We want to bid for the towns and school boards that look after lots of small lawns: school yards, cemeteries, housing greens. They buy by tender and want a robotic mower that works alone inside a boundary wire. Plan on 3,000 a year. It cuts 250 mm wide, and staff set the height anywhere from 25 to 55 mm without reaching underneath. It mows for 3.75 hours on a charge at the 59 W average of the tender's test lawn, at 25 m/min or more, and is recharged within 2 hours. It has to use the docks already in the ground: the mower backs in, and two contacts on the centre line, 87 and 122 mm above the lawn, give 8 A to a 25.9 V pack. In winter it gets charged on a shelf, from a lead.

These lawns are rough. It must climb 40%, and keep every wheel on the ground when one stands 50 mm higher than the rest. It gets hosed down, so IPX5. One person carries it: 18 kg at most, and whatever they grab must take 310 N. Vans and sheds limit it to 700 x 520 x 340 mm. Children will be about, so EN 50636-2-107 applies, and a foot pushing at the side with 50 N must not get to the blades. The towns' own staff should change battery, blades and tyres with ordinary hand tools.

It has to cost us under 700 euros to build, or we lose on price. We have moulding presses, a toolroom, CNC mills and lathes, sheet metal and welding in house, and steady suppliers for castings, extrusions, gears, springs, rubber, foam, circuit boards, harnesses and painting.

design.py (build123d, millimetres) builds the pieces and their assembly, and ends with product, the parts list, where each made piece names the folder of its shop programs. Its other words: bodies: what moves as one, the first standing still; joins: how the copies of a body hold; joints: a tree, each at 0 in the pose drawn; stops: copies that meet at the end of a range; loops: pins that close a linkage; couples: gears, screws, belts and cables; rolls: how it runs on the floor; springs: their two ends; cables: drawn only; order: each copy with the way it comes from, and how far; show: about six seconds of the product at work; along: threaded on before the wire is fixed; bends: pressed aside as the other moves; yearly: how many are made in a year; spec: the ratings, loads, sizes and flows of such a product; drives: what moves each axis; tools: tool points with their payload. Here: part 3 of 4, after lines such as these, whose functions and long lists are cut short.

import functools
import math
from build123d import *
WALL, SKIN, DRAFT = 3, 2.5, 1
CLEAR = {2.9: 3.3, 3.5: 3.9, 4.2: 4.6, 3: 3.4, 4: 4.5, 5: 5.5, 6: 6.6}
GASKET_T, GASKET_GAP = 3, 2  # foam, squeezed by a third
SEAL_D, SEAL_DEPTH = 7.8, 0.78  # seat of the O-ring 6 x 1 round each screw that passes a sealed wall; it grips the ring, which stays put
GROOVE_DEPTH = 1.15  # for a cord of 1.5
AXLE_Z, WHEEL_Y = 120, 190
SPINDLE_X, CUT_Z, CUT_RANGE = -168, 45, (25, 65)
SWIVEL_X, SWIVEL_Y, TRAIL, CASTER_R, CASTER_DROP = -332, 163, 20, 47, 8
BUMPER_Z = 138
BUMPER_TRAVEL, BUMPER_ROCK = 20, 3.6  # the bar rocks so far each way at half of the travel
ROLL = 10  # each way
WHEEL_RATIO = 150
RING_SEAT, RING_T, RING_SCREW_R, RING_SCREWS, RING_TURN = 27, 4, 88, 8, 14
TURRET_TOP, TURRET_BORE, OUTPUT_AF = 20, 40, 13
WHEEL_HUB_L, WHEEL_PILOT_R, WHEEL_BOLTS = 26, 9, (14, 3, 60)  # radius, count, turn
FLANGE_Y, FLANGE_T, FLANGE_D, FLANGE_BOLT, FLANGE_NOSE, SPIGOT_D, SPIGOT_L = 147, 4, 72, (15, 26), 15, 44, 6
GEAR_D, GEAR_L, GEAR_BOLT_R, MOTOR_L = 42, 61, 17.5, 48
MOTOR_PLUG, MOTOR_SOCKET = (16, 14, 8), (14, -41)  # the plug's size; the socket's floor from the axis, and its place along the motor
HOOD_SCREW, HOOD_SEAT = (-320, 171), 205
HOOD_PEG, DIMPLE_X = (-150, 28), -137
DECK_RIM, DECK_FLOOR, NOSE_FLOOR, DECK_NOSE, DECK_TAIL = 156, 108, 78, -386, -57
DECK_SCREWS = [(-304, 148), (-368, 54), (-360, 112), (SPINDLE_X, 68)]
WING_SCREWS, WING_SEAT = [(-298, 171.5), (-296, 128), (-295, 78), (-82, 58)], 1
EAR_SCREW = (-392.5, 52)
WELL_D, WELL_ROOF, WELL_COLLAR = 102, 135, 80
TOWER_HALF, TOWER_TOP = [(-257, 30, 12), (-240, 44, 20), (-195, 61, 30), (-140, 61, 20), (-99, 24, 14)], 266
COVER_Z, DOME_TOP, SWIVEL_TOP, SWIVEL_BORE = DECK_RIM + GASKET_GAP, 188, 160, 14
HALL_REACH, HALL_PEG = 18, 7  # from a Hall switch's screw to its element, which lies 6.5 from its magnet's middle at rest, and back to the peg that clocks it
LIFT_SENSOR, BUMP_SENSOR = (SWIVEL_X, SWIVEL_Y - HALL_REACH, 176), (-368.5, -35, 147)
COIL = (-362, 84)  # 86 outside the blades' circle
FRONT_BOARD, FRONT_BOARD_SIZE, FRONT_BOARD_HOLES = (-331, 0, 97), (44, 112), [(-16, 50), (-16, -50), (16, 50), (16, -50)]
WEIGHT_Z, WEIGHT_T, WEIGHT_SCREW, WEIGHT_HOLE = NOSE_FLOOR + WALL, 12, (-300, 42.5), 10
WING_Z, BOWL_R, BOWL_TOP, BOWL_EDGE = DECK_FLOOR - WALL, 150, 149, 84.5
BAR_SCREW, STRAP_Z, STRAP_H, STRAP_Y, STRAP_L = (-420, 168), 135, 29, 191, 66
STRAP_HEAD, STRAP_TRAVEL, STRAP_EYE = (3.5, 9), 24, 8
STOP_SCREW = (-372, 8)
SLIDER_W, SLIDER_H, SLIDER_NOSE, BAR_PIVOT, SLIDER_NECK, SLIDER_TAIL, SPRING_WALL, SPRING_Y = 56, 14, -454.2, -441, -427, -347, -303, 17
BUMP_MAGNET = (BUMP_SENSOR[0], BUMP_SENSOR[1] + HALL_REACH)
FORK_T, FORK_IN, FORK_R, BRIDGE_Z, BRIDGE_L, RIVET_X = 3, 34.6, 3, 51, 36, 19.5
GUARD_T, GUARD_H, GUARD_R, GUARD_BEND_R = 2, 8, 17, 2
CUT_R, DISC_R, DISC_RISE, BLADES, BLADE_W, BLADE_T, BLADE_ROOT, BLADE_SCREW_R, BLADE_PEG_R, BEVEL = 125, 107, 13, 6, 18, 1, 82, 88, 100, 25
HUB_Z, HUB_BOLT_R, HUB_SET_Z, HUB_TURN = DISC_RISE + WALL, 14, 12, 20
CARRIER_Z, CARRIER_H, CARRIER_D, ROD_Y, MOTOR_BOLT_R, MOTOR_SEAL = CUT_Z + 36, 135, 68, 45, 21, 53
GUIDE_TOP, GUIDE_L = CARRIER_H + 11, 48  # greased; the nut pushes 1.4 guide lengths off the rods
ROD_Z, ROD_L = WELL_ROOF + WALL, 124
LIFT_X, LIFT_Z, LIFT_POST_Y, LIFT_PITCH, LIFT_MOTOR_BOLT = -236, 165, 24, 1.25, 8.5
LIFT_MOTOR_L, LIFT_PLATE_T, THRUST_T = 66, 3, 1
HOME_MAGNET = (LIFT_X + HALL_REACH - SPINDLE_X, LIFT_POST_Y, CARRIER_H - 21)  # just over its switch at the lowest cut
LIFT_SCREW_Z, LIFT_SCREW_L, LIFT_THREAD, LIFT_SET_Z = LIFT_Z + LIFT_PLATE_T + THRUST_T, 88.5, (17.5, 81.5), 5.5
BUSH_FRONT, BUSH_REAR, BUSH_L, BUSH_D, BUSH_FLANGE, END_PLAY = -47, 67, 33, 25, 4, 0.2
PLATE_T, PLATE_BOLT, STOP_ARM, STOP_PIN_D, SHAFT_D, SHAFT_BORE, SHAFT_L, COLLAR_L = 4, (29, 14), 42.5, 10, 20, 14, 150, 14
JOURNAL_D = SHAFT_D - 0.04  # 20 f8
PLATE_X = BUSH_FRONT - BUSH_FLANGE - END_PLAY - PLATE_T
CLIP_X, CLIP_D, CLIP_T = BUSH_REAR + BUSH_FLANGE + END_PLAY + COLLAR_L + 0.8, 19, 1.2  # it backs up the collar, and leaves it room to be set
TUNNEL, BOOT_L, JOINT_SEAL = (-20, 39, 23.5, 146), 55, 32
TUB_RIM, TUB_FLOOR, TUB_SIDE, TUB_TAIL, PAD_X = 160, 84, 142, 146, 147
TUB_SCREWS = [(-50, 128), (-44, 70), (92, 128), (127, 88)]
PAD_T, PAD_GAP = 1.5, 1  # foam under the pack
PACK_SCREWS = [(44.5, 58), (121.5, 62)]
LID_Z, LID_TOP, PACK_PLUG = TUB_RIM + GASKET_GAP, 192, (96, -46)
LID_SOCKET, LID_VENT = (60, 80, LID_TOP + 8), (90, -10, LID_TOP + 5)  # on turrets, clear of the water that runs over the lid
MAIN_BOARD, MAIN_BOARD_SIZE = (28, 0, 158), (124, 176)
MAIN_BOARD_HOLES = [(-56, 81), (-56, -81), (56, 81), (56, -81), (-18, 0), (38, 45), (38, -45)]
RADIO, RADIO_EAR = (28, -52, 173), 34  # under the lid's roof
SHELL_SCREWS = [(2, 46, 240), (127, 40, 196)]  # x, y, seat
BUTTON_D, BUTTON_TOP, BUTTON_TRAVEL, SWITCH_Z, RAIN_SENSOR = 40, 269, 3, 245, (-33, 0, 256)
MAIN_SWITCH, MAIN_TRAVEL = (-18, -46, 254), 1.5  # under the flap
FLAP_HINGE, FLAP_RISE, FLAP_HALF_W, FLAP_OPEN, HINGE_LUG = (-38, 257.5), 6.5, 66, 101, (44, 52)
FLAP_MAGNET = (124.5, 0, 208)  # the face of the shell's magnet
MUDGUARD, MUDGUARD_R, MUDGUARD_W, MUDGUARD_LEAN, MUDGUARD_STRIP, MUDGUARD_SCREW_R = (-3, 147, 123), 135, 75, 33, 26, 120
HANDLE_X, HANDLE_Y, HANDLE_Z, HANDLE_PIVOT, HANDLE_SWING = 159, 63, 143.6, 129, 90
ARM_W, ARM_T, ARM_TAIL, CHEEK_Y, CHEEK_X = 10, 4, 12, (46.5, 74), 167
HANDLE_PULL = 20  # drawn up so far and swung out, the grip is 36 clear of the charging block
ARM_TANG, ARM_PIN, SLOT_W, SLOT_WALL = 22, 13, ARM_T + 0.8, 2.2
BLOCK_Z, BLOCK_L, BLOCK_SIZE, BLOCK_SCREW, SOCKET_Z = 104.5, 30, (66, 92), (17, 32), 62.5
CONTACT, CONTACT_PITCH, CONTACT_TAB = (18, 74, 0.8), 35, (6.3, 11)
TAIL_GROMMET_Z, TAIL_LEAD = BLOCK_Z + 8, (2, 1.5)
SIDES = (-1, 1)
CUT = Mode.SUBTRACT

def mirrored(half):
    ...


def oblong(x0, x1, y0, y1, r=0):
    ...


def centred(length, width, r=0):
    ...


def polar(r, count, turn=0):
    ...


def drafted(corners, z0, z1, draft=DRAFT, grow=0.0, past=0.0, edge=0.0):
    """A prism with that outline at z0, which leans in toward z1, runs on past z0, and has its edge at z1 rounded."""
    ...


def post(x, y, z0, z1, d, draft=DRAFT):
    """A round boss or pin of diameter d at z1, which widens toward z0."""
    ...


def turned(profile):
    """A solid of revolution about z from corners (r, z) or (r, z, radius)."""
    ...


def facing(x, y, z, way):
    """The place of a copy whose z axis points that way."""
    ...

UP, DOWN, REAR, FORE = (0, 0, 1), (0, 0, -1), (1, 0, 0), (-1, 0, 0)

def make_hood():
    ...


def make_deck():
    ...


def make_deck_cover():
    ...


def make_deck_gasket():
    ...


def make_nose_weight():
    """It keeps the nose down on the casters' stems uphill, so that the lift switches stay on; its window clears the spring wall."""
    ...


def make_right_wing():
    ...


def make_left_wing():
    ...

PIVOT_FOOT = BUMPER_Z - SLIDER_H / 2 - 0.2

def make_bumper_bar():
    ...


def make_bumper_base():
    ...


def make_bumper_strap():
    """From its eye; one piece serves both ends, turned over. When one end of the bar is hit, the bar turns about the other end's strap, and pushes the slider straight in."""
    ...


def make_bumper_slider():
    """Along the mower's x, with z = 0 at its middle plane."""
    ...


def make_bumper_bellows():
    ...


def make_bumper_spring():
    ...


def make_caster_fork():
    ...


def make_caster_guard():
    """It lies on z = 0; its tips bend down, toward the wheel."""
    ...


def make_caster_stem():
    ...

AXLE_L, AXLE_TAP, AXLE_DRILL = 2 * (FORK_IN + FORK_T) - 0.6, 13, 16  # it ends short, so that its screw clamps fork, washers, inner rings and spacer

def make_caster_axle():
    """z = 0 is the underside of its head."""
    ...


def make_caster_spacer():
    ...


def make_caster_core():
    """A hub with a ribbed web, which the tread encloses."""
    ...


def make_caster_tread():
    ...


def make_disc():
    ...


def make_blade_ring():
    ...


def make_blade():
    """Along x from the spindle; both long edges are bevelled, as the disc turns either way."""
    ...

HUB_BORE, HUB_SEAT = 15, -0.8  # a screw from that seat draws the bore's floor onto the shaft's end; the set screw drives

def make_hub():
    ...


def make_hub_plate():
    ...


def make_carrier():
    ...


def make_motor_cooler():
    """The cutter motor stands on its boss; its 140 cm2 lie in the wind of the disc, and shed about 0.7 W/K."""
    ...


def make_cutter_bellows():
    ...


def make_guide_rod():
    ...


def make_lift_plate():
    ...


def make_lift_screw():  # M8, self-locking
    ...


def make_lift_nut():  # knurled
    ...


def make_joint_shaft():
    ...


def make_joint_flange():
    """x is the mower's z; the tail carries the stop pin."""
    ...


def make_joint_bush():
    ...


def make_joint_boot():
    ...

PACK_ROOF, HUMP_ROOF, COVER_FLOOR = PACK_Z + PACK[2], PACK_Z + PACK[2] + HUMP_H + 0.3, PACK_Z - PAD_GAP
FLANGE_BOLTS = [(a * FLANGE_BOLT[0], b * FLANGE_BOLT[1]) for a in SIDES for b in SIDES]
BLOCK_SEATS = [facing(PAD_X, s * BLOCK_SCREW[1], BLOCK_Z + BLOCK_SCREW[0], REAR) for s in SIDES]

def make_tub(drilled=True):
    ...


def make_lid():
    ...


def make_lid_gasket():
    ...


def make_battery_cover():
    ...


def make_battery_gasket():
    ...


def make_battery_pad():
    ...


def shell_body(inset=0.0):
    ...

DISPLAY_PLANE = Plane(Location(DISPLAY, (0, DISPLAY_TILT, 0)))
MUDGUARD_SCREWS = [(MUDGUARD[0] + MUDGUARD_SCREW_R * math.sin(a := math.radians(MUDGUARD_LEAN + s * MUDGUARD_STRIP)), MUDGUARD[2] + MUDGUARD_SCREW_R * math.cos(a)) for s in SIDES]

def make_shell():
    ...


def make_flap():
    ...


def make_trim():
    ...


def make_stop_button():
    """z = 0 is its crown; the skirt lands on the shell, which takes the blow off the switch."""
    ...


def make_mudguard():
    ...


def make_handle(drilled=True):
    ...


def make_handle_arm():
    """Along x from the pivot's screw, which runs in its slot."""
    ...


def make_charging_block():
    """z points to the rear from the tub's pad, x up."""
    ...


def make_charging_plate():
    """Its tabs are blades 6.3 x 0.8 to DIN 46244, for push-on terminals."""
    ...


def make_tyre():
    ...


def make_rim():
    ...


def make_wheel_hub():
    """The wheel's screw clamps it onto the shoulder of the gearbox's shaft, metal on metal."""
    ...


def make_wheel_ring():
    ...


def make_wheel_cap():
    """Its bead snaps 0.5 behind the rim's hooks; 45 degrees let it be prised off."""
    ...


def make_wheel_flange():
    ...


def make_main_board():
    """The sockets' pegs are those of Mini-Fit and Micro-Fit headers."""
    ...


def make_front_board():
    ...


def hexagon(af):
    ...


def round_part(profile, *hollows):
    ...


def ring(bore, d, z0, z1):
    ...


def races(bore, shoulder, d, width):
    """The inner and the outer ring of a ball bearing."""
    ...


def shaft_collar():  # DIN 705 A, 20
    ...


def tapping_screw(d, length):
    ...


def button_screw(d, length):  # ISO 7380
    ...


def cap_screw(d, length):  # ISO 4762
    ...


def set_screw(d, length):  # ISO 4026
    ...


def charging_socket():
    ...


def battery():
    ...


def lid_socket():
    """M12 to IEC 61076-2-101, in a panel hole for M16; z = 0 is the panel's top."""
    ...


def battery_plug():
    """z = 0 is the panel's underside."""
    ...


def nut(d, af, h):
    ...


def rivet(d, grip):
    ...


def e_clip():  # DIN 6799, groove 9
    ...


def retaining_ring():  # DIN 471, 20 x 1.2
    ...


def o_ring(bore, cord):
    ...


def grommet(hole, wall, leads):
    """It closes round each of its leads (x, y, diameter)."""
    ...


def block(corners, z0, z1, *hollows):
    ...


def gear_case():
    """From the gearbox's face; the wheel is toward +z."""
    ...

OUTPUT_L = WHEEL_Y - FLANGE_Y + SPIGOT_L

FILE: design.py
def gear_output():
    with BuildPart() as output:
        add(turned([(0, 5 - GEAR_L), (16.5, 5 - GEAR_L), (16.5, -13.1), (7.5, -13.1), (7.5, 23), (0, 23)]))
        add(drafted(hexagon(OUTPUT_AF), 22, OUTPUT_L, 0) & post(0, 0, 0, OUTPUT_L, 14.9, 0))
        add(post(0, 0, OUTPUT_L - 16, OUTPUT_L, 6, 0), mode=CUT)
    return output.part


def wheel_stator():
    """Its socket lies inside the can's diameter, so that the drive passes the tub's bore."""
    r, (floor, z), (_, w, h) = GEAR_D / 2, MOTOR_SOCKET, MOTOR_PLUG
    return round_part([(2.55, 0), (r, 0), (r, 2 - MOTOR_L), (r - 2, -MOTOR_L), (0, -MOTOR_L), (0, 2 - MOTOR_L), (2.55, 2 - MOTOR_L), (2.55, 8 - MOTOR_L), (11.5, 8 - MOTOR_L), (11.5, -6), (2.55, -6)],
                      drafted(oblong(floor, r + 1, 0.02 - w / 2, w / 2 - 0.02), z - h / 2, z + h / 2, 0))


def wheel_rotor():
    return round_part([(0, 4.5), (4, 4.5), (4, 0.5), (2.5, 0.5), (2.5, -6.1), (11, -6.1), (11, 8.1 - MOTOR_L), (2.5, 8.1 - MOTOR_L), (2.5, 2.5 - MOTOR_L), (0, 2.5 - MOTOR_L)])


def cutter_stator():
    profile = [(4.05, -2), (11, -2), (11, 0), (28.5, 0), (28.5, 74), (26.5, 76), (0, 76), (0, 73), (4.05, 73), (4.05, 66), (15, 66), (15, 10), (4.05, 10)]
    return round_part(profile, *(post(x, y, -1, 8, 4, 0) for x, y in polar(MOTOR_BOLT_R, 4, 45)))


def cutter_rotor():
    return round_part([(0, -21), (3.99, -21), (3.99, 10.1), (14.5, 10.1), (14.5, 65.9), (3.99, 65.9), (3.99, 72), (0, 72)], drafted(oblong(3.3, 5, -4, 4), -14, -8, 0), post(0, 0, -22, -9, 4, 0))


def lift_motor():
    profile = [(2.05, 2.5), (3.5, 2.5), (3.5, 0), (12.5, 0), (12.5, -22), (12.2, -22), (12.2, -LIFT_MOTOR_L), (0, -LIFT_MOTOR_L), (0, -9), (5.2, -9), (5.2, -5), (2.05, -5)]
    return round_part(profile, *(post(0, s * LIFT_MOTOR_BOLT, -5, 1, 3, 0) for s in SIDES))


def lift_output():
    return round_part([(0, -8.9), (5, -8.9), (5, -5.1), (1.99, -5.1), (1.99, 14.5), (0, 14.5)], drafted(oblong(1.5, 3, -2, 2), 5, 15, 0))


def switch_body():
    return round_part([(4.05, 2), (9.5, 2), (9.5, 0), (8, 0), (8, -25), (0, -25), (0, -12.5 - BUTTON_TRAVEL), (5.6, -12.5 - BUTTON_TRAVEL), (5.6, -7), (4.05, -7)])


def switch_plunger():
    top = BUTTON_TOP - SWITCH_Z - 2.7
    return round_part([(0, -12), (5.5, -12), (5.5, -7), (4, -7), (4, top), (0, top)])


def main_switch():
    """Its body and its key."""
    body = round_part([(4.05, 1.5), (7, 1.5), (7, 0), (6, 0), (6, -20), (0, -20), (0, -8 - MAIN_TRAVEL), (4.9, -8 - MAIN_TRAVEL), (4.9, -4), (4.05, -4)])
    return body, round_part([(0, -8), (4.8, -8), (4.8, -4), (4, -4), (4, 3.5), (0, 3.5)])


def stem_cap():
    """As it sits, stretched over the bush's flange; z = 0 is the top of the caster's tube."""
    return round_part([(9.6, -9), (10.8, -9), (11.3, -1), (11.3, 15.6), (0, 15.6), (0, 14.4), (10.1, 14.4), (10.1, -0.5), (9.6, -1.5)])


def rain_sensor():
    with BuildPart() as sensor:
        add(turned([(0, -10), (4, -10), (4, 0), (6, 0), (6, 1.5), (0, 1.5)]))
        add([post(0, s * 3, 1, 4, 2, 0) for s in SIDES])
    return sensor.part


def radio():
    with BuildPart() as box:
        add(drafted(centred(56, 44, 3), 0, 16, 0))
        add(drafted(centred(2 * RADIO_EAR + 10, 12, 4), 0, 2, 0))
        add([post(s * RADIO_EAR, 0, -1, 3, CLEAR[2.9], 0) for s in SIDES], mode=CUT)
    return box.part


# ---- Places

WHEELS = [facing(0, s * WHEEL_Y, AXLE_Z, (0, s, 0)) * Rot(0, 0, RING_TURN) for s in SIDES]
TYRES = [wheel * side for wheel in WHEELS for side in (Pos(), Rot(0, 0, 180 / RING_SCREWS) * Rot(180, 0, 0))]
FLANGES = [facing(0, s * FLANGE_Y, AXLE_Z, (0, s, 0)) for s in SIDES]
MOTORS = [flange * Pos(0, 0, -SPIGOT_L - GEAR_L) * Rot(0, 0, 90 * s) for flange, s in zip(FLANGES, SIDES)]  # their sockets face the rear
CASTERS = [Pos(SWIVEL_X - TRAIL, s * SWIVEL_Y, CASTER_R) for s in SIDES]
FORK_SIDES = [caster * Plane((0, s * (FORK_IN + FORK_T), 0), x_dir=REAR, z_dir=(0, s, 0)).location for caster in CASTERS for s in SIDES]
DISC = Pos(SPINDLE_X, 0, CUT_Z)
HUB = DISC * Pos(0, 0, HUB_Z) * Rot(0, 0, HUB_TURN - 45)
CARRIER = Pos(SPINDLE_X, 0, CARRIER_Z)
MUDGUARDS = [Pos(MUDGUARD[0], s * MUDGUARD[1], MUDGUARD[2]) * Rot(0, MUDGUARD_LEAN, 0) * Rot(0, 0, 90 - 90 * s) for s in SIDES]
JOINT_BOLTS = [(a * PLATE_BOLT[0], AXLE_Z + b * PLATE_BOLT[1]) for a in SIDES for b in SIDES]
HALL_SWITCHES = [Pos(LIFT_SENSOR[0], s * LIFT_SENSOR[1], LIFT_SENSOR[2]) * Rot(0, 0, 90 * s) for s in SIDES] + [Pos(*BUMP_SENSOR) * Rot(0, 0, 90), Pos(LIFT_X, LIFT_POST_Y, LIFT_Z + LIFT_PLATE_T)]
ARMS = [facing(HANDLE_X, s * HANDLE_Y - ARM_T / 2, HANDLE_PIVOT, (0, 1, 0)) for s in SIDES]
OUTBOARD, INBOARD = FORK_SIDES[::3], FORK_SIDES[1:3]
STEM_Z, OVER, SLOPE = CASTER_R + BRIDGE_Z, Rot(180, 0, 0), math.tan(math.radians(DRAFT))


def inside_shell(x, z):
    return max(p.Y for p, _ in shell_body(SKIN).find_intersection_points(Axis((x, 0, z), (0, 1, 0)))) - 0.06


if __name__ == "__main__":
    tyre, wheel_ring, rim, cap, flange, mudguard = make_tyre(), make_wheel_ring(), make_rim(), make_wheel_cap(), make_wheel_flange(), make_mudguard()
    fork, guard, stem, axle, spacer, core, tread = make_caster_fork(), make_caster_guard(), make_caster_stem(), make_caster_axle(), make_caster_spacer(), make_caster_core(), make_caster_tread()
    blade, rod, bush, strap, spring, contact, arm = make_blade(), make_guide_rod(), make_joint_bush(), make_bumper_strap(), make_bumper_spring(), make_charging_plate(), make_handle_arm()
    wheel_hub, m5x10, (main_body, main_key) = make_wheel_hub(), button_screw(5, 10), main_switch()
    st42x32, motor_plug, tube_cap = tapping_screw(4.2, 32), block(oblong(0, MOTOR_PLUG[0], -MOTOR_PLUG[1] / 2, MOTOR_PLUG[1] / 2), -MOTOR_PLUG[2] / 2, MOTOR_PLUG[2] / 2), stem_cap()
    st42x13, st42x16, st42x19, st35x9, st35x13, st35x16, st29x9, st29x13 = (tapping_screw(*size) for size in ((4.2, 13), (4.2, 16), (4.2, 19), (3.5, 9.5), (3.5, 13), (3.5, 16), (2.9, 9.5), (2.9, 13)))

    m3x6, m4x10, m4x12, m4x25, m4x30, m5x12, m5x20, m6x16 = (button_screw(*size) for size in ((3, 6), (4, 10), (4, 12), (4, 25), (4, 30), (5, 12), (5, 20), (6, 16)))
    case, output, stator, rotor = gear_case(), gear_output(), wheel_stator(), wheel_rotor()
    wheel_races, caster_races = races(15, 17.9, 24, 5), races(8, 12.5, 22, 7)
    stem_bush = round_part([(6.03, -1), (10, -1), (10, 0), (SWIVEL_BORE / 2 + 0.03, 0), (SWIVEL_BORE / 2 + 0.03, 9.5), (SWIVEL_BORE / 2 - 0.3, 10), (6.03, 10)])
    hall = block(oblong(-HALL_PEG - 3, HALL_REACH + 2.5, -4.5, 4.5, 2), 0, 6, post(0, 0, -1, 7, CLEAR[3.5], 0), post(-HALL_PEG, 0, -1, 4, 3, 0))
    magnet, clip, screw_seal, guard_rivet = ring(0, 6, 0, 3), e_clip(), o_ring(6, 1), rivet(3, FORK_T + GUARD_T)
    assembly = Compound(children=[
        Pos() * make_tub(),  # Tub-1
        Pos() * make_lid(),  # Lid-1
        Pos(0, 0, TUB_RIM - 0.5) * make_lid_gasket(),  # Lid gasket-1
        *[Pos(x, y, TUB_FLOOR) * OVER * st42x16 for x, y in mirrored(TUB_SCREWS)],  # Tub screw
        *[Pos(x, y, TUB_FLOOR + WALL - SEAL_DEPTH / 2) * screw_seal for x, y in mirrored(TUB_SCREWS)],  # Tub screw seal
        Pos(*LID_VENT) * Pos(0, 0, -SKIN) * grommet(12, SKIN, []),  # Vent plug-1
        Pos(*LID_SOCKET) * lid_socket(),  # Lid socket-1
        Pos(*LID_SOCKET) * Pos(0, 0, -SKIN - 3) * nut(16, 19, 3),  # Socket nut-1
        Pos(*LID_SOCKET) * round_part([(6, 3), (9, 3), (9, 28), (0, 28), (0, 12), (6, 12)]),  # Shell plug-1
        Pos(*MAIN_BOARD) * make_main_board(),  # Main board-1
        *[Pos(*MAIN_BOARD) * Pos(x, y, 1.6) * st35x9 for x, y in MAIN_BOARD_HOLES],  # Main board screw
        Pos(*RADIO) * radio(),  # Radio-1
        *[Pos(*RADIO) * Pos(s * RADIO_EAR, 0, 0) * OVER * st29x9 for s in SIDES],  # Radio screw
        Pos() * battery(),  # Battery-1
        Pos(0, 0, COVER_FLOOR - (PAD_T - PAD_GAP) / 2) * make_battery_pad(),  # Battery pad-1
        Pos(*PACK_PLUG, HUMP_ROOF) * battery_plug(),  # Battery plug-1
        Pos(*PACK_PLUG, HUMP_ROOF + WALL) * nut(12, 15, 3),  # Plug nut-1
        facing(PAD_X - 5, 0, TAIL_GROMMET_Z, REAR) * grommet(14, 5, [(s * TAIL_LEAD[1], -s * TAIL_LEAD[0], 2.5) for s in SIDES]),  # Tail grommet-1
        Pos() * make_battery_cover(),  # Battery cover-1
        Pos(0, 0, TUB_FLOOR - GASKET_GAP - 0.5) * make_battery_gasket(),  # Battery gasket-1
        *[Pos(x, y, TUB_FLOOR - GASKET_GAP - WALL) * OVER * st42x16 for x, y in mirrored(PACK_SCREWS)],  # Battery screw
        facing(PAD_X, 0, BLOCK_Z, REAR) * make_charging_block(),  # Charging block-1
        *[facing(PAD_X + BLOCK_L - 0.6, 0, BLOCK_Z + s * CONTACT_PITCH / 2, REAR) * contact for s in SIDES],  # Charging plate
        *[facing(TUB_TAIL - WALL - (TUB_RIM - BLOCK_Z - BLOCK_SCREW[0] + 3) * SLOPE, s * BLOCK_SCREW[1], BLOCK_Z + BLOCK_SCREW[0], FORE) * st42x16 for s in SIDES],  # Block screw
        *[seat * Pos(0, 0, -SEAL_DEPTH / 2) * screw_seal for seat in BLOCK_SEATS],  # Block screw seal
        facing(PAD_X + 17, 0, SOCKET_Z, REAR) * charging_socket(),  # Charging socket-1
        Pos(HANDLE_X, 0, HANDLE_Z) * make_handle(),  # Handle-1
        *[place * arm for place in ARMS],  # Handle arm
        *[place * Pos(HANDLE_Z - HANDLE_PIVOT + ARM_PIN, 0, ARM_T / 2 - 6) * ring(0, 4, 0, 12) for place in ARMS],  # Handle pin
        *[facing(HANDLE_X, s * (CHEEK_Y[1] - 0.12), HANDLE_PIVOT, (0, s, 0)) * m4x25 for s in SIDES],  # Handle screw
        *[facing(HANDLE_X, s * (HANDLE_Y - SLOT_W / 2 - SLOT_WALL - 0.38), HANDLE_PIVOT, (0, -s, 0)) * nut(4, 7, 5) for s in SIDES],  # Handle nut
        Pos() * make_shell(),  # Top shell-1
        *[Pos(x, y, seat) * st42x16 for x, y, seat in mirrored(SHELL_SCREWS)],  # Shell screw
        Pos() * make_trim(),  # Trim-1
        Pos() * make_flap(),  # Flap-1
        *[facing(FLAP_HINGE[0], s * 36, FLAP_HINGE[1], (0, s, 0)) * ring(0, 3, 0, 28) for s in SIDES],  # Flap pin
        Pos(*FLAP_MAGNET) * Pos(0, 0, 0.5) * magnet,  # Flap magnet-1
        Pos(*FLAP_MAGNET) * Pos(0, 0, -3) * magnet,  # Shell magnet-1
        DISPLAY_PLANE.location * block(centred(76, 106, 3), 0, 7),  # Display-1
        Pos(0, 0, SWITCH_Z) * switch_body(),  # Stop switch-1
        Pos(0, 0, SWITCH_Z) * switch_plunger(),  # Stop plunger-1
        Pos(0, 0, SWITCH_Z - SKIN - 3) * nut(16, 19, 3),  # Switch nut-1
        Pos(0, 0, BUTTON_TOP) * make_stop_button(),  # Stop button-1
        Pos(*RAIN_SENSOR) * rain_sensor(),  # Rain sensor-1
        Pos(*MAIN_SWITCH) * main_body,  # Main switch-1
        Pos(*MAIN_SWITCH) * main_key,  # Main key-1
        Pos(*MAIN_SWITCH) * Pos(0, 0, -SKIN - 3) * nut(12, 14, 3),  # Main switch nut-1
        *[place * mudguard for place in MUDGUARDS],  # Mudguard
        *[facing(x, s * inside_shell(x, z), z, (0, -s, 0)) * st35x13 for s in SIDES for x, z in MUDGUARD_SCREWS[:1]],  # Mudguard screw
        *[facing(x, s * inside_shell(x, z), z, (0, -s, 0)) * st35x9 for s in SIDES for x, z in MUDGUARD_SCREWS[1:]],  # Mudguard rear screw
        *[place * flange for place in FLANGES],  # Wheel flange
        *[place * Pos(0, 0, -2.8) * o_ring(SPIGOT_D - 2.2, 1.5) for place in FLANGES],  # Flange O-ring
        *[place * Pos(x, y, FLANGE_T) * st42x13 for place in FLANGES for x, y in FLANGE_BOLTS],  # Flange screw
        *[place * Pos(x, y, FLANGE_NOSE + 1) * m4x30 for place in FLANGES for x, y in polar(GEAR_BOLT_R, 4)],  # Gearbox screw
        *[place * Pos(x, y, FLANGE_NOSE) * ring(4.5, 7, 0, 1) for place in FLANGES for x, y in polar(GEAR_BOLT_R, 4)],  # Gearbox screw seal
        *[place * Pos(0, 0, -SPIGOT_L) * case for place in FLANGES],  # Gear case
        *[place * Pos(0, 0, -OUTPUT_L) * output for place in WHEELS],  # Gear output
        *[place * stator for place in MOTORS],  # Wheel stator
        *[place * Pos(MOTOR_SOCKET[0], 0, MOTOR_SOCKET[1]) * motor_plug for place in MOTORS],  # Motor plug
        *[place * rotor for place in MOTORS],  # Wheel rotor
        *[place * Pos(0, 0, FLANGE_T) * wheel_races[1] for place in FLANGES],  # Wheel bearing outer
        *[place * Pos(0, 0, FLANGE_T) * wheel_races[0] for place in FLANGES],  # Wheel bearing inner
        *[place * Pos(0, 0, FLANGE_T + 5) * round_part([(7.5, 1), (11, 1), (11, 0), (12, 0), (12, 5), (7.5, 5)]) for place in FLANGES],  # Lip seal
        *[place * rim for place in WHEELS],  # Rim
        *[place * wheel_hub for place in WHEELS],  # Wheel hub
        *[place * Pos(x, y, 3) * m5x10 for place in WHEELS for x, y in polar(*WHEEL_BOLTS)],  # Rim screw
        *[place * tyre for place in TYRES],  # Tyre
        *[place * Pos(0, 0, RING_SEAT) * wheel_ring for place in TYRES],  # Wheel ring
        *[place * Pos(x, y, RING_SEAT + 2) * st29x13 for place in TYRES for x, y in polar(RING_SCREW_R, RING_SCREWS)],  # Ring screw
        *[place * Pos(0, 0, 3) * ring(6.4, 17, 0, 3) for place in WHEELS],  # Wheel washer
        *[place * Pos(0, 0, 6) * m6x16 for place in WHEELS],  # Wheel screw
        *[place * Pos(0, 0, TURRET_TOP) * cap for place in WHEELS],  # Wheel cap
        *[facing(x, 0, AXLE_Z, way) * bush for x, way in ((BUSH_FRONT, REAR), (BUSH_REAR, FORE))],  # Joint bush
        facing(BUSH_FRONT - BUSH_FLANGE + 1.2, 0, AXLE_Z, REAR) * o_ring(SHAFT_D, 1.5),  # Shaft O-ring-1
        facing(PLATE_X - GROOVE_DEPTH / 2, 0, AXLE_Z, REAR) * o_ring(JOINT_SEAL, 1.5),  # Joint O-ring-1
        facing((BUSH_FRONT + BUSH_REAR - BOOT_L) / 2, 0, AXLE_Z, REAR) * make_joint_boot(),  # Joint boot-1
        facing(PLATE_X - 5, 0, AXLE_Z, REAR) * make_joint_shaft(),  # Joint shaft-1
        facing(PLATE_X, 0, AXLE_Z, REAR) * make_joint_flange(),  # Joint flange-1
        facing(PLATE_X, 0, AXLE_Z - STOP_ARM, REAR) * ring(0, STOP_PIN_D, 0, 20),  # Stop pin-1
        facing(BUSH_REAR + BUSH_FLANGE + END_PLAY, 0, AXLE_Z, REAR) * shaft_collar(),  # Joint collar-1
        Pos(BUSH_REAR + BUSH_FLANGE + END_PLAY + COLLAR_L / 2, 0, AXLE_Z + JOURNAL_D / 2 + 6) * set_screw(6, 6),  # Collar screw-1
        facing(CLIP_X, 0, AXLE_Z, REAR) * retaining_ring(),  # Collar clip-1
        *[facing(PLATE_X + PLATE_T, y, z, REAR) * m5x20 for y, z in JOINT_BOLTS],  # Joint bolt
        *[facing(DECK_TAIL - WALL - (DECK_RIM - z + 3) * SLOPE, y, z, FORE) * ring(5.7, 10, 0, 1) for y, z in JOINT_BOLTS],  # Joint bolt seal
        *[facing(DECK_TAIL - WALL - (DECK_RIM - z + 3) * SLOPE - 1, y, z, FORE) * nut(5, 8, 6.2) for y, z in JOINT_BOLTS],  # Joint nut
        Pos() * make_deck(),  # Deck-1
        Pos() * make_deck_cover(),  # Deck cover-1
        Pos(0, 0, DECK_RIM - 0.5) * make_deck_gasket(),  # Deck gasket-1
        *[Pos(x, y, DECK_FLOOR) * OVER * st42x16 for x, y in mirrored(DECK_SCREWS)],  # Deck screw
        *[Pos(x, y, DECK_RIM - WALL) * OVER * st35x13 for x, y in mirrored([EAR_SCREW])],  # Ear screw
        *[Pos(x, y, DECK_FLOOR + WALL - SEAL_DEPTH / 2) * screw_seal for x, y in mirrored(DECK_SCREWS + WING_SCREWS)],  # Deck screw seal
        Pos() * make_left_wing(),  # Left wing-1
        Pos() * make_right_wing(),  # Right wing-1
        *[Pos(x, y, WING_Z + WING_SEAT) * OVER * st42x19 for x, y in mirrored(WING_SCREWS)],  # Wing screw
        Pos() * make_hood(),  # Hood-1
        *[Pos(x, y, HOOD_SEAT) * st42x16 for x, y in mirrored([HOOD_SCREW])],  # Hood screw
        *[Pos(x, y, TOWER_TOP) * ring(7.6, 12, 0, 10) for x, y in mirrored([HOOD_PEG])],  # Peg sleeve
        Pos(0, 0, WEIGHT_Z) * make_nose_weight(),  # Nose weight-1
        *[Pos(x, y, WEIGHT_Z + WEIGHT_T) * ring(5.3, 15, 0, 2) for x, y in mirrored([WEIGHT_SCREW])],  # Weight washer
        *[Pos(x, y, WEIGHT_Z + WEIGHT_T + 2) * st42x13 for x, y in mirrored([WEIGHT_SCREW])],  # Weight screw
        Pos(*FRONT_BOARD) * make_front_board(),  # Front board-1
        *[Pos(*FRONT_BOARD) * Pos(x, y, 1.6) * st29x9 for x, y in FRONT_BOARD_HOLES],  # Front board screw
        *[Pos(x, y, DECK_FLOOR + WALL) * ring(0, 10, 0, 25) for x, y in mirrored([COIL])],  # Wire coil
        *[Pos(x, y, DECK_FLOOR + WALL + 9.75) * o_ring(10, 1.5) for x, y in mirrored([COIL])],  # Coil ring
        *[place * hall for place in HALL_SWITCHES],  # Hall switch
        *[place * Pos(0, 0, 6) * st35x16 for place in HALL_SWITCHES],  # Hall screw
        Pos() * make_bumper_bar(),  # Bumper bar-1
        Pos() * make_bumper_base(),  # Bumper base-1
        *[Pos(BAR_SCREW[0], s * BAR_SCREW[1], STRAP_Z) * Rot(90 - 90 * s, 0, 0) * strap for s in SIDES],  # Bumper strap
        *[Pos(x, y, STRAP_Z - 4.5) * OVER * st42x19 for x, y in mirrored([BAR_SCREW])],  # Bumper screw
        Pos(0, 0, BUMPER_Z) * make_bumper_slider(),  # Bumper slider-1
        Pos(BAR_PIVOT, 0, PIVOT_FOOT) * ring(5.3, 15, -1.2, 0),  # Slider washer-1
        Pos(BAR_PIVOT, 0, PIVOT_FOOT - 1.2) * OVER * st42x19,  # Slider screw-1
        *[Pos(x, y, DECK_FLOOR) * OVER * st42x32 for x, y in mirrored([STOP_SCREW])],  # Slider stop screw
        Pos(*BUMP_MAGNET, BUMPER_Z + SLIDER_H / 2 - 3) * magnet,  # Bumper magnet-1
        *[facing(SLIDER_TAIL, s * SPRING_Y, BUMPER_Z, REAR) * spring for s in SIDES],  # Bumper spring
        facing(DECK_NOSE, 0, BUMPER_Z, FORE) * make_bumper_bellows(),  # Bumper bellows-1
        *[Pos(SWIVEL_X, s * SWIVEL_Y, 0) * place * stem_bush for place in (Pos(0, 0, DECK_FLOOR), Pos(0, 0, SWIVEL_TOP) * OVER) for s in SIDES],  # Stem bush
        *[place * fork for place in CASTERS],  # Caster fork
        *[Pos(SWIVEL_X, s * SWIVEL_Y, STEM_Z) * stem for s in SIDES],  # Caster stem
        *[Pos(SWIVEL_X, s * SWIVEL_Y, SWIVEL_TOP + 1 + CASTER_DROP) * clip for s in SIDES],  # Stem clip
        *[Pos(SWIVEL_X, s * SWIVEL_Y, STEM_Z + 73) * magnet for s in SIDES],  # Stem magnet
        *[Pos(SWIVEL_X, s * SWIVEL_Y, SWIVEL_TOP) * tube_cap for s in SIDES],  # Stem cap
        *[place * guard for place in FORK_SIDES],  # Caster guard
        *[place * Pos(s * RIVET_X, 0, GUARD_T) * guard_rivet for place in FORK_SIDES for s in SIDES],  # Guard rivet
        *[place * axle for place in OUTBOARD],  # Caster axle
        *[place * ring(5.3, 15, 0, 1.2) for place in INBOARD],  # End washer
        *[place * Pos(0, 0, 1.2) * m5x12 for place in INBOARD],  # Axle screw
        *[place * Pos(0, 0, -FORK_T - 1.6) * ring(8.4, 16, 0, 1.6) for place in FORK_SIDES],  # Axle washer
        *[place * Pos(0, 0, -FORK_T - 8.6) * caster_races[0] for place in FORK_SIDES],  # Caster bearing inner
        *[place * Pos(0, 0, -FORK_T - 8.6) * caster_races[1] for place in FORK_SIDES],  # Caster bearing outer
        *[place * Rot(90, 0, 0) * spacer for place in CASTERS],  # Caster spacer
        *[place * Rot(90, 0, 0) * core for place in CASTERS],  # Caster core
        *[place * Rot(90, 0, 0) * tread for place in CASTERS],  # Caster tread
        *[Pos(SPINDLE_X, s * ROD_Y, ROD_Z) * rod for s in SIDES],  # Guide rod
        Pos(LIFT_X, 0, LIFT_Z) * make_lift_plate(),  # Lift plate-1
        Pos(LIFT_X, -LIFT_POST_Y, LIFT_Z + LIFT_PLATE_T) * st35x13,  # Lift plate screw-1
        Pos(LIFT_X, 0, LIFT_Z) * lift_motor(),  # Lift motor-1
        Pos(LIFT_X, 0, LIFT_Z) * lift_output(),  # Lift output-1
        *[Pos(LIFT_X, s * LIFT_MOTOR_BOLT, LIFT_Z + LIFT_PLATE_T) * m3x6 for s in SIDES],  # Lift motor screw
        Pos(LIFT_X, 0, LIFT_SCREW_Z) * ring(4.2, 11, -THRUST_T, 0),  # Thrust washer-1
        Pos(LIFT_X, 0, LIFT_SCREW_Z) * make_lift_screw(),  # Lift screw-1
        facing(LIFT_X + 6.5, 0, LIFT_SCREW_Z + LIFT_SET_Z, REAR) * set_screw(3, 5),  # Lift set screw-1
        CARRIER * make_carrier(),  # Carrier-1
        Pos(LIFT_X, 0, CARRIER_Z + CARRIER_H - WALL) * make_lift_nut(),  # Lift nut-1
        CARRIER * Pos(*HOME_MAGNET) * magnet,  # Home magnet-1
        CARRIER * make_cutter_bellows(),  # Cutter bellows-1
        Pos(SPINDLE_X, 0, WELL_ROOF - 6.5) * ring(WELL_COLLAR + 2.8, WELL_COLLAR + 5.4, 0, 4.8),  # Upper tie-1
        CARRIER * Pos(0, 0, 1) * ring(CARRIER_D + 2.8, CARRIER_D + 5.4, 0, 4.8),  # Lower tie-1
        CARRIER * Pos(0, 0, WALL - GROOVE_DEPTH / 2) * o_ring(MOTOR_SEAL, 1.5),  # Motor O-ring-1
        CARRIER * Pos(0, 0, WALL) * cutter_stator(),  # Cutter stator-1
        CARRIER * Pos(0, 0, WALL) * Rot(0, 0, HUB_TURN - 45) * cutter_rotor(),  # Cutter rotor-1
        CARRIER * make_motor_cooler(),  # Motor cooler-1
        *[CARRIER * Pos(x, y, -WALL) * OVER * m4x12 for x, y in polar(MOTOR_BOLT_R, 4, 45)],  # Cutter motor screw
        HUB * make_hub(),  # Hub-1
        HUB * Pos(0, 0, HUB_SEAT) * OVER * cap_screw(4, 12),  # Spindle screw-1
        HUB * facing(9.3, 0, HUB_SET_Z, REAR) * set_screw(4, 6),  # Hub set screw-1
        HUB * Pos(0, 0, -WALL - 2) * make_hub_plate(),  # Hub plate-1
        *[HUB * Pos(x, y, -WALL - 2) * OVER * m4x12 for x, y in polar(HUB_BOLT_R, 4, 45)],  # Hub screw
        DISC * make_disc(),  # Disc-1
        DISC * make_blade_ring(),  # Blade ring-1
        *[DISC * Rot(0, 0, 360 / BLADES * k) * blade for k in range(BLADES)],  # Blade
        *[DISC * Pos(x, y, BLADE_T) * OVER * ring(4, 5, -6, 0) for x, y in polar(BLADE_SCREW_R, BLADES)],  # Blade insert
        *[DISC * Pos(x, y, -3) * OVER * m4x10 for x, y in polar(BLADE_SCREW_R, BLADES)],  # Blade screw
    ])


# ---- The product

def n(piece, first=1, last=None):
    """The names of copies first to last of a piece."""
    return [f"{piece}-{k}" for k in range(first, (last or first) + 1)]


def made(material, finish, **more):
    return {"material": material, "finish": finish, **more}


def stainless(name, **more):
    return {"bought": name, "material": "stainless steel 304", "finish": "stainless steel", **more}


def unit(name, grams, finish="black plastic", **more):
    return {"bought": name, "grams": grams, "finish": finish, **more}


def tapped(d, pitch, spots, z0, z1, male=False):
    return [{"male": male, "d": d, "pitch": pitch, "from": [x, y, z0], "to": [x, y, z1]} for x, y in spots]


def put(copies, way=UP, travel=60, **more):
    return {"put": copies, "from": way, "travel": travel, **more}


def group(name, *steps):
    return {"group": name, "steps": list(steps)}


def pairs(first, second, how):
    """Joins each of the first copies to its share of the second."""
    return [[a, second[k * len(second) // len(first)], how] for k, a in enumerate(first)]


BLACK, RUBBER, BRIGHT = "#1d1d1f plastic", "black rubber", "stainless steel"
GEARMOTOR = "brushless motor 42 mm, 24 V 40 W, 6000 rpm, with Hall sensors, sunk 8-pole socket and planetary gearbox 150:1"
CUTTER_MOTOR = "brushless motor 57 mm, 24 V 120 W, 3000 rpm, with Hall sensors, thermal cut-out, two sealed ball bearings and tapped shaft"
LIFT_MOTOR = "geared DC motor 25 mm, 24 V 3 W, 120 rpm, with encoder"
STOP_SWITCH = "push switch 16 mm, IP67, normally closed, 30 V 3 A, with return spring"
ON_SWITCH = "latching push switch 12 mm, IP67, 36 V 2 A"
HANDS = (("left", -1, 1), ("right", 1, 2))

MADE = {
    "Tub": made("PP-GF30", BLACK), "Lid": made("PP-GF30", BLACK), "Lid gasket": made("foam", "grey foam"),
    "Battery cover": made("PP-GF30", BLACK), "Battery gasket": made("foam", "grey foam"), "Battery pad": made("foam", "grey foam"), "Main board": made("FR4", "green plastic"),
    "Charging block": made("PA6-GF30", "#2b2b2d plastic"), "Charging plate": made("stainless steel 304", BRIGHT), "Handle": made("PA6-GF30", "#2b2b2d plastic"),
    "Handle arm": made("stainless steel 304", BRIGHT),
    "Top shell": made("ASA", "#474b4c plastic"), "Trim": made("ASA", "#d4d4d6 paint"), "Flap": made("ASA", "#232326 plastic"),
    "Stop button": made("PC", "#d81e1e plastic"), "Mudguard": made("ASA", "#2a2a2e plastic"),
    "Wheel flange": made("aluminium 6061-T6", "aluminium"), "Rim": made("PP-GF30", BLACK), "Tyre": made("rubber NR", "#2c2c2f rubber"),
    "Wheel hub": made("aluminium 6061-T6", "aluminium", threads=tapped(5, 0.8, polar(*WHEEL_BOLTS), 0, -7)), "Wheel ring": made("PP-GF30", BLACK), "Wheel cap": made("PP", BLACK),
    "Joint bush": made("acetal (POM)", BLACK), "Joint boot": made("rubber EPDM", RUBBER), "Joint shaft": made("stainless steel 304", BRIGHT), "Joint flange": made("stainless steel 304", BRIGHT),
    "Deck": made("PP-GF30", BLACK), "Deck cover": made("PP-GF30", BLACK), "Deck gasket": made("foam", "grey foam"), "Left wing": made("PP-GF30", BLACK), "Right wing": made("PP-GF30", BLACK),
    "Hood": made("ASA", "#d3d4dc paint"), "Front board": made("FR4", "green plastic"),
    "Bumper bar": made("ASA", "#2e2d2f plastic"), "Bumper base": made("ASA", "#2e2d2f plastic"), "Bumper strap": made("PA6", "#2e2d2f plastic"), "Bumper slider": made("PA6-GF30", BLACK),
    "Bumper spring": made("stainless steel 304", BRIGHT), "Bumper bellows": made("rubber EPDM", RUBBER),
    "Caster fork": made("stainless steel 304", BRIGHT), "Caster stem": made("stainless steel 304", BRIGHT), "Caster guard": made("stainless steel 304", BRIGHT),
    "Caster axle": made("stainless steel 303", BRIGHT, threads=tapped(5, 0.8, [(0, 0)], -AXLE_L, AXLE_TAP - AXLE_L)), "Caster spacer": made("stainless steel 303", BRIGHT),
    "Caster core": made("PA6-GF30", BLACK), "Caster tread": made("rubber NR", "#38383a rubber"),
    "Guide rod": made("stainless steel 303", BRIGHT), "Lift plate": made("stainless steel 304", BRIGHT),
    "Lift screw": made("stainless steel 303", BRIGHT, threads=tapped(8, LIFT_PITCH, [(0, 0)], *LIFT_THREAD, True)), "Lift nut": made("brass C360", "brass", threads=tapped(8, LIFT_PITCH, [(0, 0)], -2, 14)),
    "Carrier": made("PA6-GF30", BLACK), "Motor cooler": made("aluminium 6061-T6", "aluminium"), "Cutter bellows": made("rubber EPDM", RUBBER), "Hub": made("aluminium 6061-T6", "aluminium"), "Hub plate": made("stainless steel 304", BRIGHT),
    "Disc": made("PA6-GF30", "#29292b plastic"), "Blade ring": made("PA6-GF30", "#29292b plastic"), "Blade": made("stainless steel 420", BRIGHT),
    "Nose weight": made("mild steel S235", "zinc steel"),
}

# Every screw in a metal thread, and the joint's nuts, are set with medium threadlocker, which also seals the thread.
BOUGHT = {
    **{name: stainless("TAPPING 4.2x16") for name in ("Tub screw", "Battery screw", "Block screw", "Shell screw", "Deck screw", "Hood screw")},
    **{name: stainless("TAPPING 3.5x13") for name in ("Ear screw", "Lift plate screw", "Mudguard screw")},
    "Mudguard rear screw": stainless("TAPPING 3.5x9.5"), "Slider screw": stainless("TAPPING 4.2x19"), "Slider stop screw": stainless("TAPPING 4.2x32"), "Slider washer": stainless("large washer ISO 7093 M5"),
    "Wing screw": stainless("TAPPING 4.2x19"), "Bumper screw": stainless("TAPPING 4.2x19"), "Flange screw": stainless("TAPPING 4.2x13"), "Hall screw": stainless("TAPPING 3.5x16"),
    "Weight screw": stainless("TAPPING 4.2x13"), "Weight washer": stainless("thick washer DIN 7349 M5, 5.3 x 15 x 2"),
    "Main board screw": stainless("TAPPING 3.5x9.5"), "Radio screw": stainless("TAPPING 2.9x9.5"), "Front board screw": stainless("TAPPING 2.9x9.5"), "Ring screw": stainless("TAPPING 2.9x13"),
    "Gearbox screw": stainless("ISO7380 M4x30"), "Wheel screw": stainless("ISO7380 M6x16"), "Wheel washer": stainless("thick washer DIN 7349 M6, 6.4 x 17 x 3"), "Rim screw": stainless("ISO7380 M5x10"), "Lift motor screw": stainless("ISO7380 M3x6"),
    "Cutter motor screw": stainless("ISO7380 M4x12"), "Spindle screw": stainless("ISO4762 M4x12"), "Blade screw": stainless("ISO7380 M4x10"), "Hub screw": stainless("ISO7380 M4x12"),
    "Joint bolt": stainless("ISO7380 M5x20"), "Axle screw": stainless("ISO7380 M5x12"), "Joint nut": stainless("ISO7040 M5"), "Axle washer": stainless("ISO7089 M8"),
    "Joint collar": stainless("shaft collar DIN 705 A 20", threads=[{"male": False, "d": 6, "pitch": 1, "from": [16, 0, COLLAR_L / 2], "to": [SHAFT_D / 2, 0, COLLAR_L / 2]}]),
    "Collar clip": stainless("retaining ring DIN 471 20 x 1.2", material="stainless steel 420"),
    "Collar screw": stainless("ISO4026 M6x6"), "Hub set screw": stainless("ISO4026 M4x6"), "Lift set screw": stainless("ISO4026 M3x5"),
    "Stop pin": stainless("ISO2338 10x20"), "Flap pin": stainless("coiled spring pin ISO 8750 3 x 28"), "Stem clip": stainless("DIN6799 9"), "Guard rivet": stainless("RIVET 3x5"),
    "Handle pin": stainless("coiled spring pin ISO 8750 4 x 12"), "Handle screw": stainless("ISO7380 M4x25"), "Handle nut": stainless("ISO10511 M4"), "End washer": stainless("large washer ISO 7093 M5"),
    "Gearbox screw seal": stainless("bonded seal M4, 4.5 x 7 x 1, with NBR lip"), "Joint bolt seal": stainless("bonded seal M5, 5.7 x 10 x 1, with NBR lip"),
    "Blade insert": {"bought": "INSERT M4x6"},
    **{name: {"bought": "MAGNET 6x3"} for name in ("Bumper magnet", "Stem magnet", "Home magnet", "Flap magnet", "Shell magnet")},
    **{f"{name} bearing {race}": {"bought": f"sealed ball bearing {size}-2RS", "material": "bearing steel 100Cr6", "finish": "steel"} for name, size in (("Wheel", 6802), ("Caster", 608)) for race in ("inner", "outer")},
    **{name: {"bought": f"ORING {size}", "material": "rubber NBR"} for name, size in (("Flange O-ring", "41.8x1.5"), ("Shaft O-ring", "20x1.5"), ("Joint O-ring", "32x1.5"), ("Motor O-ring", "53x1.5"), ("Coil ring", "10x1.5"))},
    **{f"{name} screw seal": {"bought": "ORING 6x1", "material": "rubber NBR"} for name in ("Tub", "Deck", "Block")},
    "Stem cap": unit("rubber end cap for a tube of 19, 23 deep", 3, RUBBER, material="rubber EPDM"), "Thrust washer": unit("plain thrust washer 4.2 x 11 x 1", 0.2, "grey plastic", material="acetal (POM)"),
    "Peg sleeve": unit("rubber sleeve for a peg of 8 in a hole of 12", 1, RUBBER, material="rubber EPDM"),
    **{name: unit("cable tie 4.8 x 300, UV-proof", 2, material="PA6") for name in ("Upper tie", "Lower tie")},
    "Lip seal": unit("shaft lip seal 15 x 24 x 5", 4, RUBBER, material="rubber NBR"),
    "Stem bush": unit("flanged plain bush 12 x 14 x 11", 1, "grey plastic", material="acetal (POM)"),
    "Lid socket": unit("keyed panel socket M12, 12 poles, 30 V 1.5 A, IP67, with its seal and a 250 mm lead", 22, "nickel", threads=tapped(16, 1.5, [(0, 0)], 0, -10, True) + tapped(12, 1, [(0, 0)], 3, 12, True)),
    "Socket nut": unit("panel nut M16 x 1.5", 3, "brass", threads=tapped(16, 1.5, [(0, 0)], 0, 3)),
    "Shell plug": unit("keyed angled plug M12, 12 poles, IP67, moulded onto its leads", 18, threads=tapped(12, 1, [(0, 0)], 3, 12)),
    "Motor plug": unit("keyed crimp plug, 8 poles, 3 mm pitch, 8 A", 2),
    "Main switch": unit(ON_SWITCH, 6, threads=tapped(12, 0.75, [(0, 0)], 0, -12, True)), "Main key": unit(ON_SWITCH, 1, "#2f9e44 plastic"),
    "Main switch nut": unit("panel nut M12 x 0.75", 1, "brass", threads=tapped(12, 0.75, [(0, 0)], 0, 3)),
    "Tail grommet": unit("cable grommet 14 mm, two-way", 1, RUBBER, material="rubber EPDM"),
    "Vent plug": unit("snap-in membrane vent 12 mm, IP67", 1, RUBBER, material="rubber EPDM"), "Charging socket": unit("two-pin panel socket 10 mm, IP67, 30 V 10 A", 6, BRIGHT),
    "Battery plug": unit("blind-mate panel plug M12, three poles, 30 A", 12, threads=tapped(12, 1, [(0, 0)], 0, 9, True)), "Plug nut": unit("panel nut M12 x 1", 2, "brass", threads=tapped(12, 1, [(0, 0)], 0, 3)),
    "Gear case": unit(GEARMOTOR, 290, "steel", threads=tapped(4, 0.7, polar(GEAR_BOLT_R, 4), 0, -11)), "Gear output": unit(GEARMOTOR, 200, "steel", threads=tapped(6, 1, [(0, 0)], OUTPUT_L, OUTPUT_L - 16)),
    "Wheel stator": unit(GEARMOTOR, 250, "black paint"), "Wheel rotor": unit(GEARMOTOR, 80, "steel"),
    "Cutter stator": unit(CUTTER_MOTOR, 720, "aluminium", threads=tapped(4, 0.7, polar(MOTOR_BOLT_R, 4, 45), 0, 8)), "Cutter rotor": unit(CUTTER_MOTOR, 260, "steel", threads=tapped(4, 0.7, [(0, 0)], -21, -9)),
    "Lift motor": unit(LIFT_MOTOR, 90, "steel", threads=tapped(3, 0.5, mirrored([(0, LIFT_MOTOR_BOLT)]), 0, -5)), "Lift output": unit(LIFT_MOTOR, 6, "steel"),
    "Battery": unit("lithium-ion battery pack 7S3P, 25.9 V 8.7 Ah, with protection board, thermistor, fuse and socket", 1300, "#24489a plastic"),
    "Display": unit("touch display module 4.3 inch, 5 V 1 W, IP65", 110, "#10151c plastic"), "Radio": unit("satellite, cellular and Bluetooth module 5 V 2 W", 45, "grey plastic"),
    "Stop switch": unit(STOP_SWITCH, 10, threads=tapped(16, 1, [(0, 0)], 0, -14, True)), "Stop plunger": unit(STOP_SWITCH, 3),

    "Switch nut": unit("panel nut M16 x 1", 3, "brass", threads=tapped(16, 1, [(0, 0)], 0, 3)), "Rain sensor": unit("two-probe rain sensor 3.3 V", 4),
    "Hall switch": unit("sealed Hall switch 3.3 V 5 mA, on at 20 mT, off at 15, screw and peg mount", 3), "Wire coil": unit("ferrite pick-up coil 10 x 25, 100 mH", 9, "copper"),
}

BODIES = {
    "rear unit": ["Tub-1"],
    "front unit": [*(f"{p}-1" for p in ("Deck", "Deck cover", "Deck gasket", "Left wing", "Right wing", "Hood", "Front board", "Bumper bellows", "Cutter bellows", "Joint shaft", "Joint flange", "Stop pin",
                                       "Joint collar", "Collar screw", "Collar clip", "Lift plate", "Lift plate screw", "Lift motor", "Joint O-ring", "Upper tie", "Lower tie", "Thrust washer", "Nose weight")),
                   *(c for p, count in (("Joint bolt", 4), ("Joint bolt seal", 4), ("Joint nut", 4), ("Deck screw", 8), ("Wing screw", 8), ("Ear screw", 2), ("Hood screw", 2), ("Front board screw", 4), ("Wire coil", 2),
                                        ("Hall switch", 4), ("Hall screw", 4), ("Stem bush", 4), ("Guide rod", 2), ("Lift motor screw", 2), ("Bumper spring", 2),
                                        ("Deck screw seal", 16), ("Slider stop screw", 2), ("Stem cap", 2), ("Peg sleeve", 2), ("Coil ring", 2), ("Weight washer", 2), ("Weight screw", 2)) for c in n(p, 1, count))],
    "slider": ["Bumper slider-1", "Bumper magnet-1"],
    "bumper": ["Bumper bar-1", "Bumper base-1", "Slider screw-1", "Slider washer-1", *n("Bumper screw", 1, 2)],
    "lift screw": ["Lift screw-1", "Lift output-1", "Lift set screw-1"],
    "carrier": ["Carrier-1", "Motor cooler-1", "Motor O-ring-1", "Lift nut-1", "Home magnet-1", "Cutter stator-1", *n("Cutter motor screw", 1, 4)],
    "cutter": ["Cutter rotor-1", "Hub-1", "Spindle screw-1", "Hub set screw-1", "Hub plate-1", "Disc-1", "Blade ring-1", *n("Hub screw", 1, 4), *(c for p in ("Blade", "Blade insert", "Blade screw") for c in n(p, 1, BLADES))],
    "flap": ["Flap-1", "Flap magnet-1"], "stop button": ["Stop button-1", "Stop plunger-1"], "main key": ["Main key-1"], "handle": ["Handle-1", *n("Handle arm", 1, 2), *n("Handle pin", 1, 2)],
}
JOINTS = [
    {"name": "articulation", "type": "hinge", "on": "rear unit", "moves": "front unit", "at": [0, 0, AXLE_Z], "axis": REAR, "range": [-ROLL, ROLL], "lifted": True, "holds_by": "load"},
    {"name": "lift screw", "type": "hinge", "on": "front unit", "moves": "lift screw", "at": [LIFT_X, 0, LIFT_Z], "axis": DOWN, "range": [(z - CUT_Z) * 360 / LIFT_PITCH for z in CUT_RANGE]},
    {"name": "cutting height", "type": "slide", "on": "front unit", "moves": "carrier", "at": [SPINDLE_X, 0, CARRIER_Z + CARRIER_H - GUIDE_L / 2], "axis": UP, "range": [z - CUT_Z for z in CUT_RANGE]},
    {"name": "cutter", "type": "hinge", "on": "carrier", "moves": "cutter", "at": [SPINDLE_X, 0, CARRIER_Z], "axis": UP},
    {"name": "bumper", "type": "slide", "on": "front unit", "moves": "slider", "at": [DECK_NOSE, 0, BUMPER_Z], "axis": REAR, "range": [0, BUMPER_TRAVEL]},
    {"name": "bumper rock", "type": "hinge", "on": "slider", "moves": "bumper", "at": [BAR_PIVOT, 0, BUMPER_Z], "axis": UP, "range": [-BUMPER_ROCK, BUMPER_ROCK], "after": {"bumper": BUMPER_TRAVEL / 2}, "holds_by": "load"},
    {"name": "main key", "type": "slide", "on": "rear unit", "moves": "main key", "at": list(MAIN_SWITCH), "axis": DOWN, "range": [0, MAIN_TRAVEL], "holds_by": ["Main switch-1", "Main key-1"]},
    {"name": "flap", "type": "hinge", "on": "rear unit", "moves": "flap", "at": [FLAP_HINGE[0], 0, FLAP_HINGE[1]], "axis": [0, -1, 0], "range": [0, FLAP_OPEN], "holds_by": "hand"},  # two magnets keep it shut, and it rests open past centre
    {"name": "stop button", "type": "slide", "on": "rear unit", "moves": "stop button", "at": [0, 0, SWITCH_Z], "axis": DOWN, "range": [0, BUTTON_TRAVEL], "holds_by": ["Stop switch-1", "Stop plunger-1"]},
    {"name": "handle", "type": "turn-slide", "on": "rear unit", "moves": "handle", "at": [HANDLE_X, 0, HANDLE_PIVOT - HANDLE_PULL], "axis": UP, "about": [0, 1, 0],  # the slot's lower end, which comes up to the screw
     "range": {"slide": [0, HANDLE_PULL], "turn": [0, HANDLE_SWING]}, "after": {"handle.slide": HANDLE_PULL}, "holds_by": "hand"},
]
COUPLES = [{"follows": "cutting height", "drive": "lift screw", "ratio": LIFT_PITCH / 360, "between": ["Lift nut-1", "Lift screw-1"]}]
DRIVES = [{"joint": "cutter", "by": ["Cutter stator-1", "Cutter rotor-1"], "rated": 0.38, "peak": 0.7, "speed": 18000},
          {"joint": "lift screw", "by": ["Lift motor-1", "Lift output-1"], "rated": 0.15, "peak": 0.45, "speed": 720}]
WHEEL_STEPS, CASTER_STEPS, DRIVE_STEPS, LOOPS = [], [], [], []
for hand, s, k in HANDS:
    out, back, a, b = (0, s, 0), (0, -s, 0), 2 * k - 1, 2 * k
    BODIES[f"{hand} wheel"] = [*(f"{p}-{k}" for p in ("Rim", "Wheel hub", "Gear output", "Wheel bearing inner", "Wheel washer", "Wheel screw", "Wheel cap")), *n("Tyre", a, b), *n("Wheel ring", a, b), *n("Ring screw", 16 * k - 15, 16 * k),
                               *n("Rim screw", 3 * k - 2, 3 * k)]
    BODIES[f"{hand} strap"] = n("Bumper strap", k)
    BODIES[f"{hand} rotor"] = n("Wheel rotor", k)
    BODIES[f"{hand} caster"] = [*(f"{p}-{k}" for p in ("Caster fork", "Caster stem", "Stem clip", "Stem magnet", "Caster axle", "Caster spacer", "End washer", "Axle screw")), *n("Guard rivet", 4 * k - 3, 4 * k),
                                *(c for p in ("Caster guard", "Axle washer", "Caster bearing inner") for c in n(p, a, b))]
    BODIES[f"{hand} caster wheel"] = [*n("Caster core", k), *n("Caster tread", k), *n("Caster bearing outer", a, b)]
    JOINTS += [
        {"name": f"{hand} wheel", "type": "hinge", "on": "rear unit", "moves": f"{hand} wheel", "at": [0, s * WHEEL_Y, AXLE_Z], "axis": [0, -1, 0]},
        {"name": f"{hand} rotor", "type": "hinge", "on": "rear unit", "moves": f"{hand} rotor", "at": [0, s * 56, AXLE_Z], "axis": [0, -1, 0]},
        {"name": f"{hand} caster", "type": "turn-slide", "on": "front unit", "moves": f"{hand} caster", "at": [SWIVEL_X, s * SWIVEL_Y, DECK_FLOOR], "axis": DOWN,
         "range": {"slide": [0, CASTER_DROP]}, "lifted": True, "holds_by": "load"},
        {"name": f"{hand} caster wheel", "type": "hinge", "on": f"{hand} caster", "moves": f"{hand} caster wheel", "at": [SWIVEL_X - TRAIL, s * SWIVEL_Y, CASTER_R], "axis": [0, -1, 0]},
        {"name": f"{hand} strap", "type": "hinge", "on": "bumper", "moves": f"{hand} strap", "at": [BAR_SCREW[0], s * BAR_SCREW[1], STRAP_Z], "axis": UP},
    ]
    LOOPS.append({"between": ["front unit", f"{hand} strap"], "type": "slot", "at": [BAR_SCREW[0] + STRAP_L + STRAP_HEAD[0] / 2, s * STRAP_Y, STRAP_Z], "axis": UP, "along": REAR})
    COUPLES.append({"follows": f"{hand} rotor", "drive": f"{hand} wheel", "ratio": WHEEL_RATIO, "between": [f"Wheel rotor-{k}", f"Gear output-{k}"], "unit": True})
    DRIVES.append({"joint": f"{hand} wheel", "by": [f"Wheel stator-{k}", f"Wheel rotor-{k}"], "rated": 6.5, "peak": 15, "speed": 240})
    DRIVE_STEPS += [
        group(f"{hand} drive", put(n("Wheel flange", k)), put(n("Flange O-ring", k), back, 12), put([f"{p}-{k}" for p in ("Gear case", "Gear output", "Wheel stator", "Wheel rotor")], back),
              put(n("Gearbox screw seal", 4 * k - 3, 4 * k), out, 40), put(n("Gearbox screw", 4 * k - 3, 4 * k), out, 40), put([f"Wheel bearing outer-{k}", f"Wheel bearing inner-{k}"], out), put(n("Lip seal", k), out)),
        put([f"@{hand} drive"], out, 130), put(n("Flange screw", 4 * k - 3, 4 * k), out, 30), {"put": n("Motor plug", k), "path": [[10, 0, 0], [0, 0, 60]]}]
    WHEEL_STEPS += [
        group(f"{hand} wheel", put(n("Rim", k)), put(n("Wheel hub", k), back, 40), put(n("Rim screw", 3 * k - 2, 3 * k), out, 40),
              *(step for j, way in ((a, out), (b, back)) for step in (put(n("Tyre", j), way), put(n("Wheel ring", j), way), put(n("Ring screw", 8 * j - 7, 8 * j), way, 20)))),
        put([f"@{hand} wheel"], out, 90), put(n("Wheel washer", k), out, 40), put(n("Wheel screw", k), out, 50), put(n("Wheel cap", k), out, 30)]
    ends = ((a, (0, -1, 0)), (b, (0, 1, 0)))
    CASTER_STEPS += [
        group(f"{hand} roller", put(n("Caster core", k)), put(n("Caster tread", k), out, 70), put(n("Caster spacer", k), out, 80),
              *(step for j, way in ends for step in (put([f"Caster bearing outer-{j}", f"Caster bearing inner-{j}"], way, 20), put(n("Axle washer", j), way, 10)))),
        group(f"{hand} caster", put(n("Caster fork", k)), put(n("Caster stem", k), UP, 20), put(n("Stem magnet", k), UP, 10),
              *(step for j, way in ends for step in (put(n("Caster guard", j), way, 30), put(n("Guard rivet", 2 * j - 1, 2 * j), way, 15))), put([f"@{hand} roller"], DOWN, 80),
              put(n("Caster axle", k), out, 85), put(n("End washer", k), back, 10), put(n("Axle screw", k), back, 20)),
        put([f"@{hand} caster"], DOWN, 140), put(n("Stem clip", k), FORE, 25), put(n("Stem cap", k), UP, 30)]
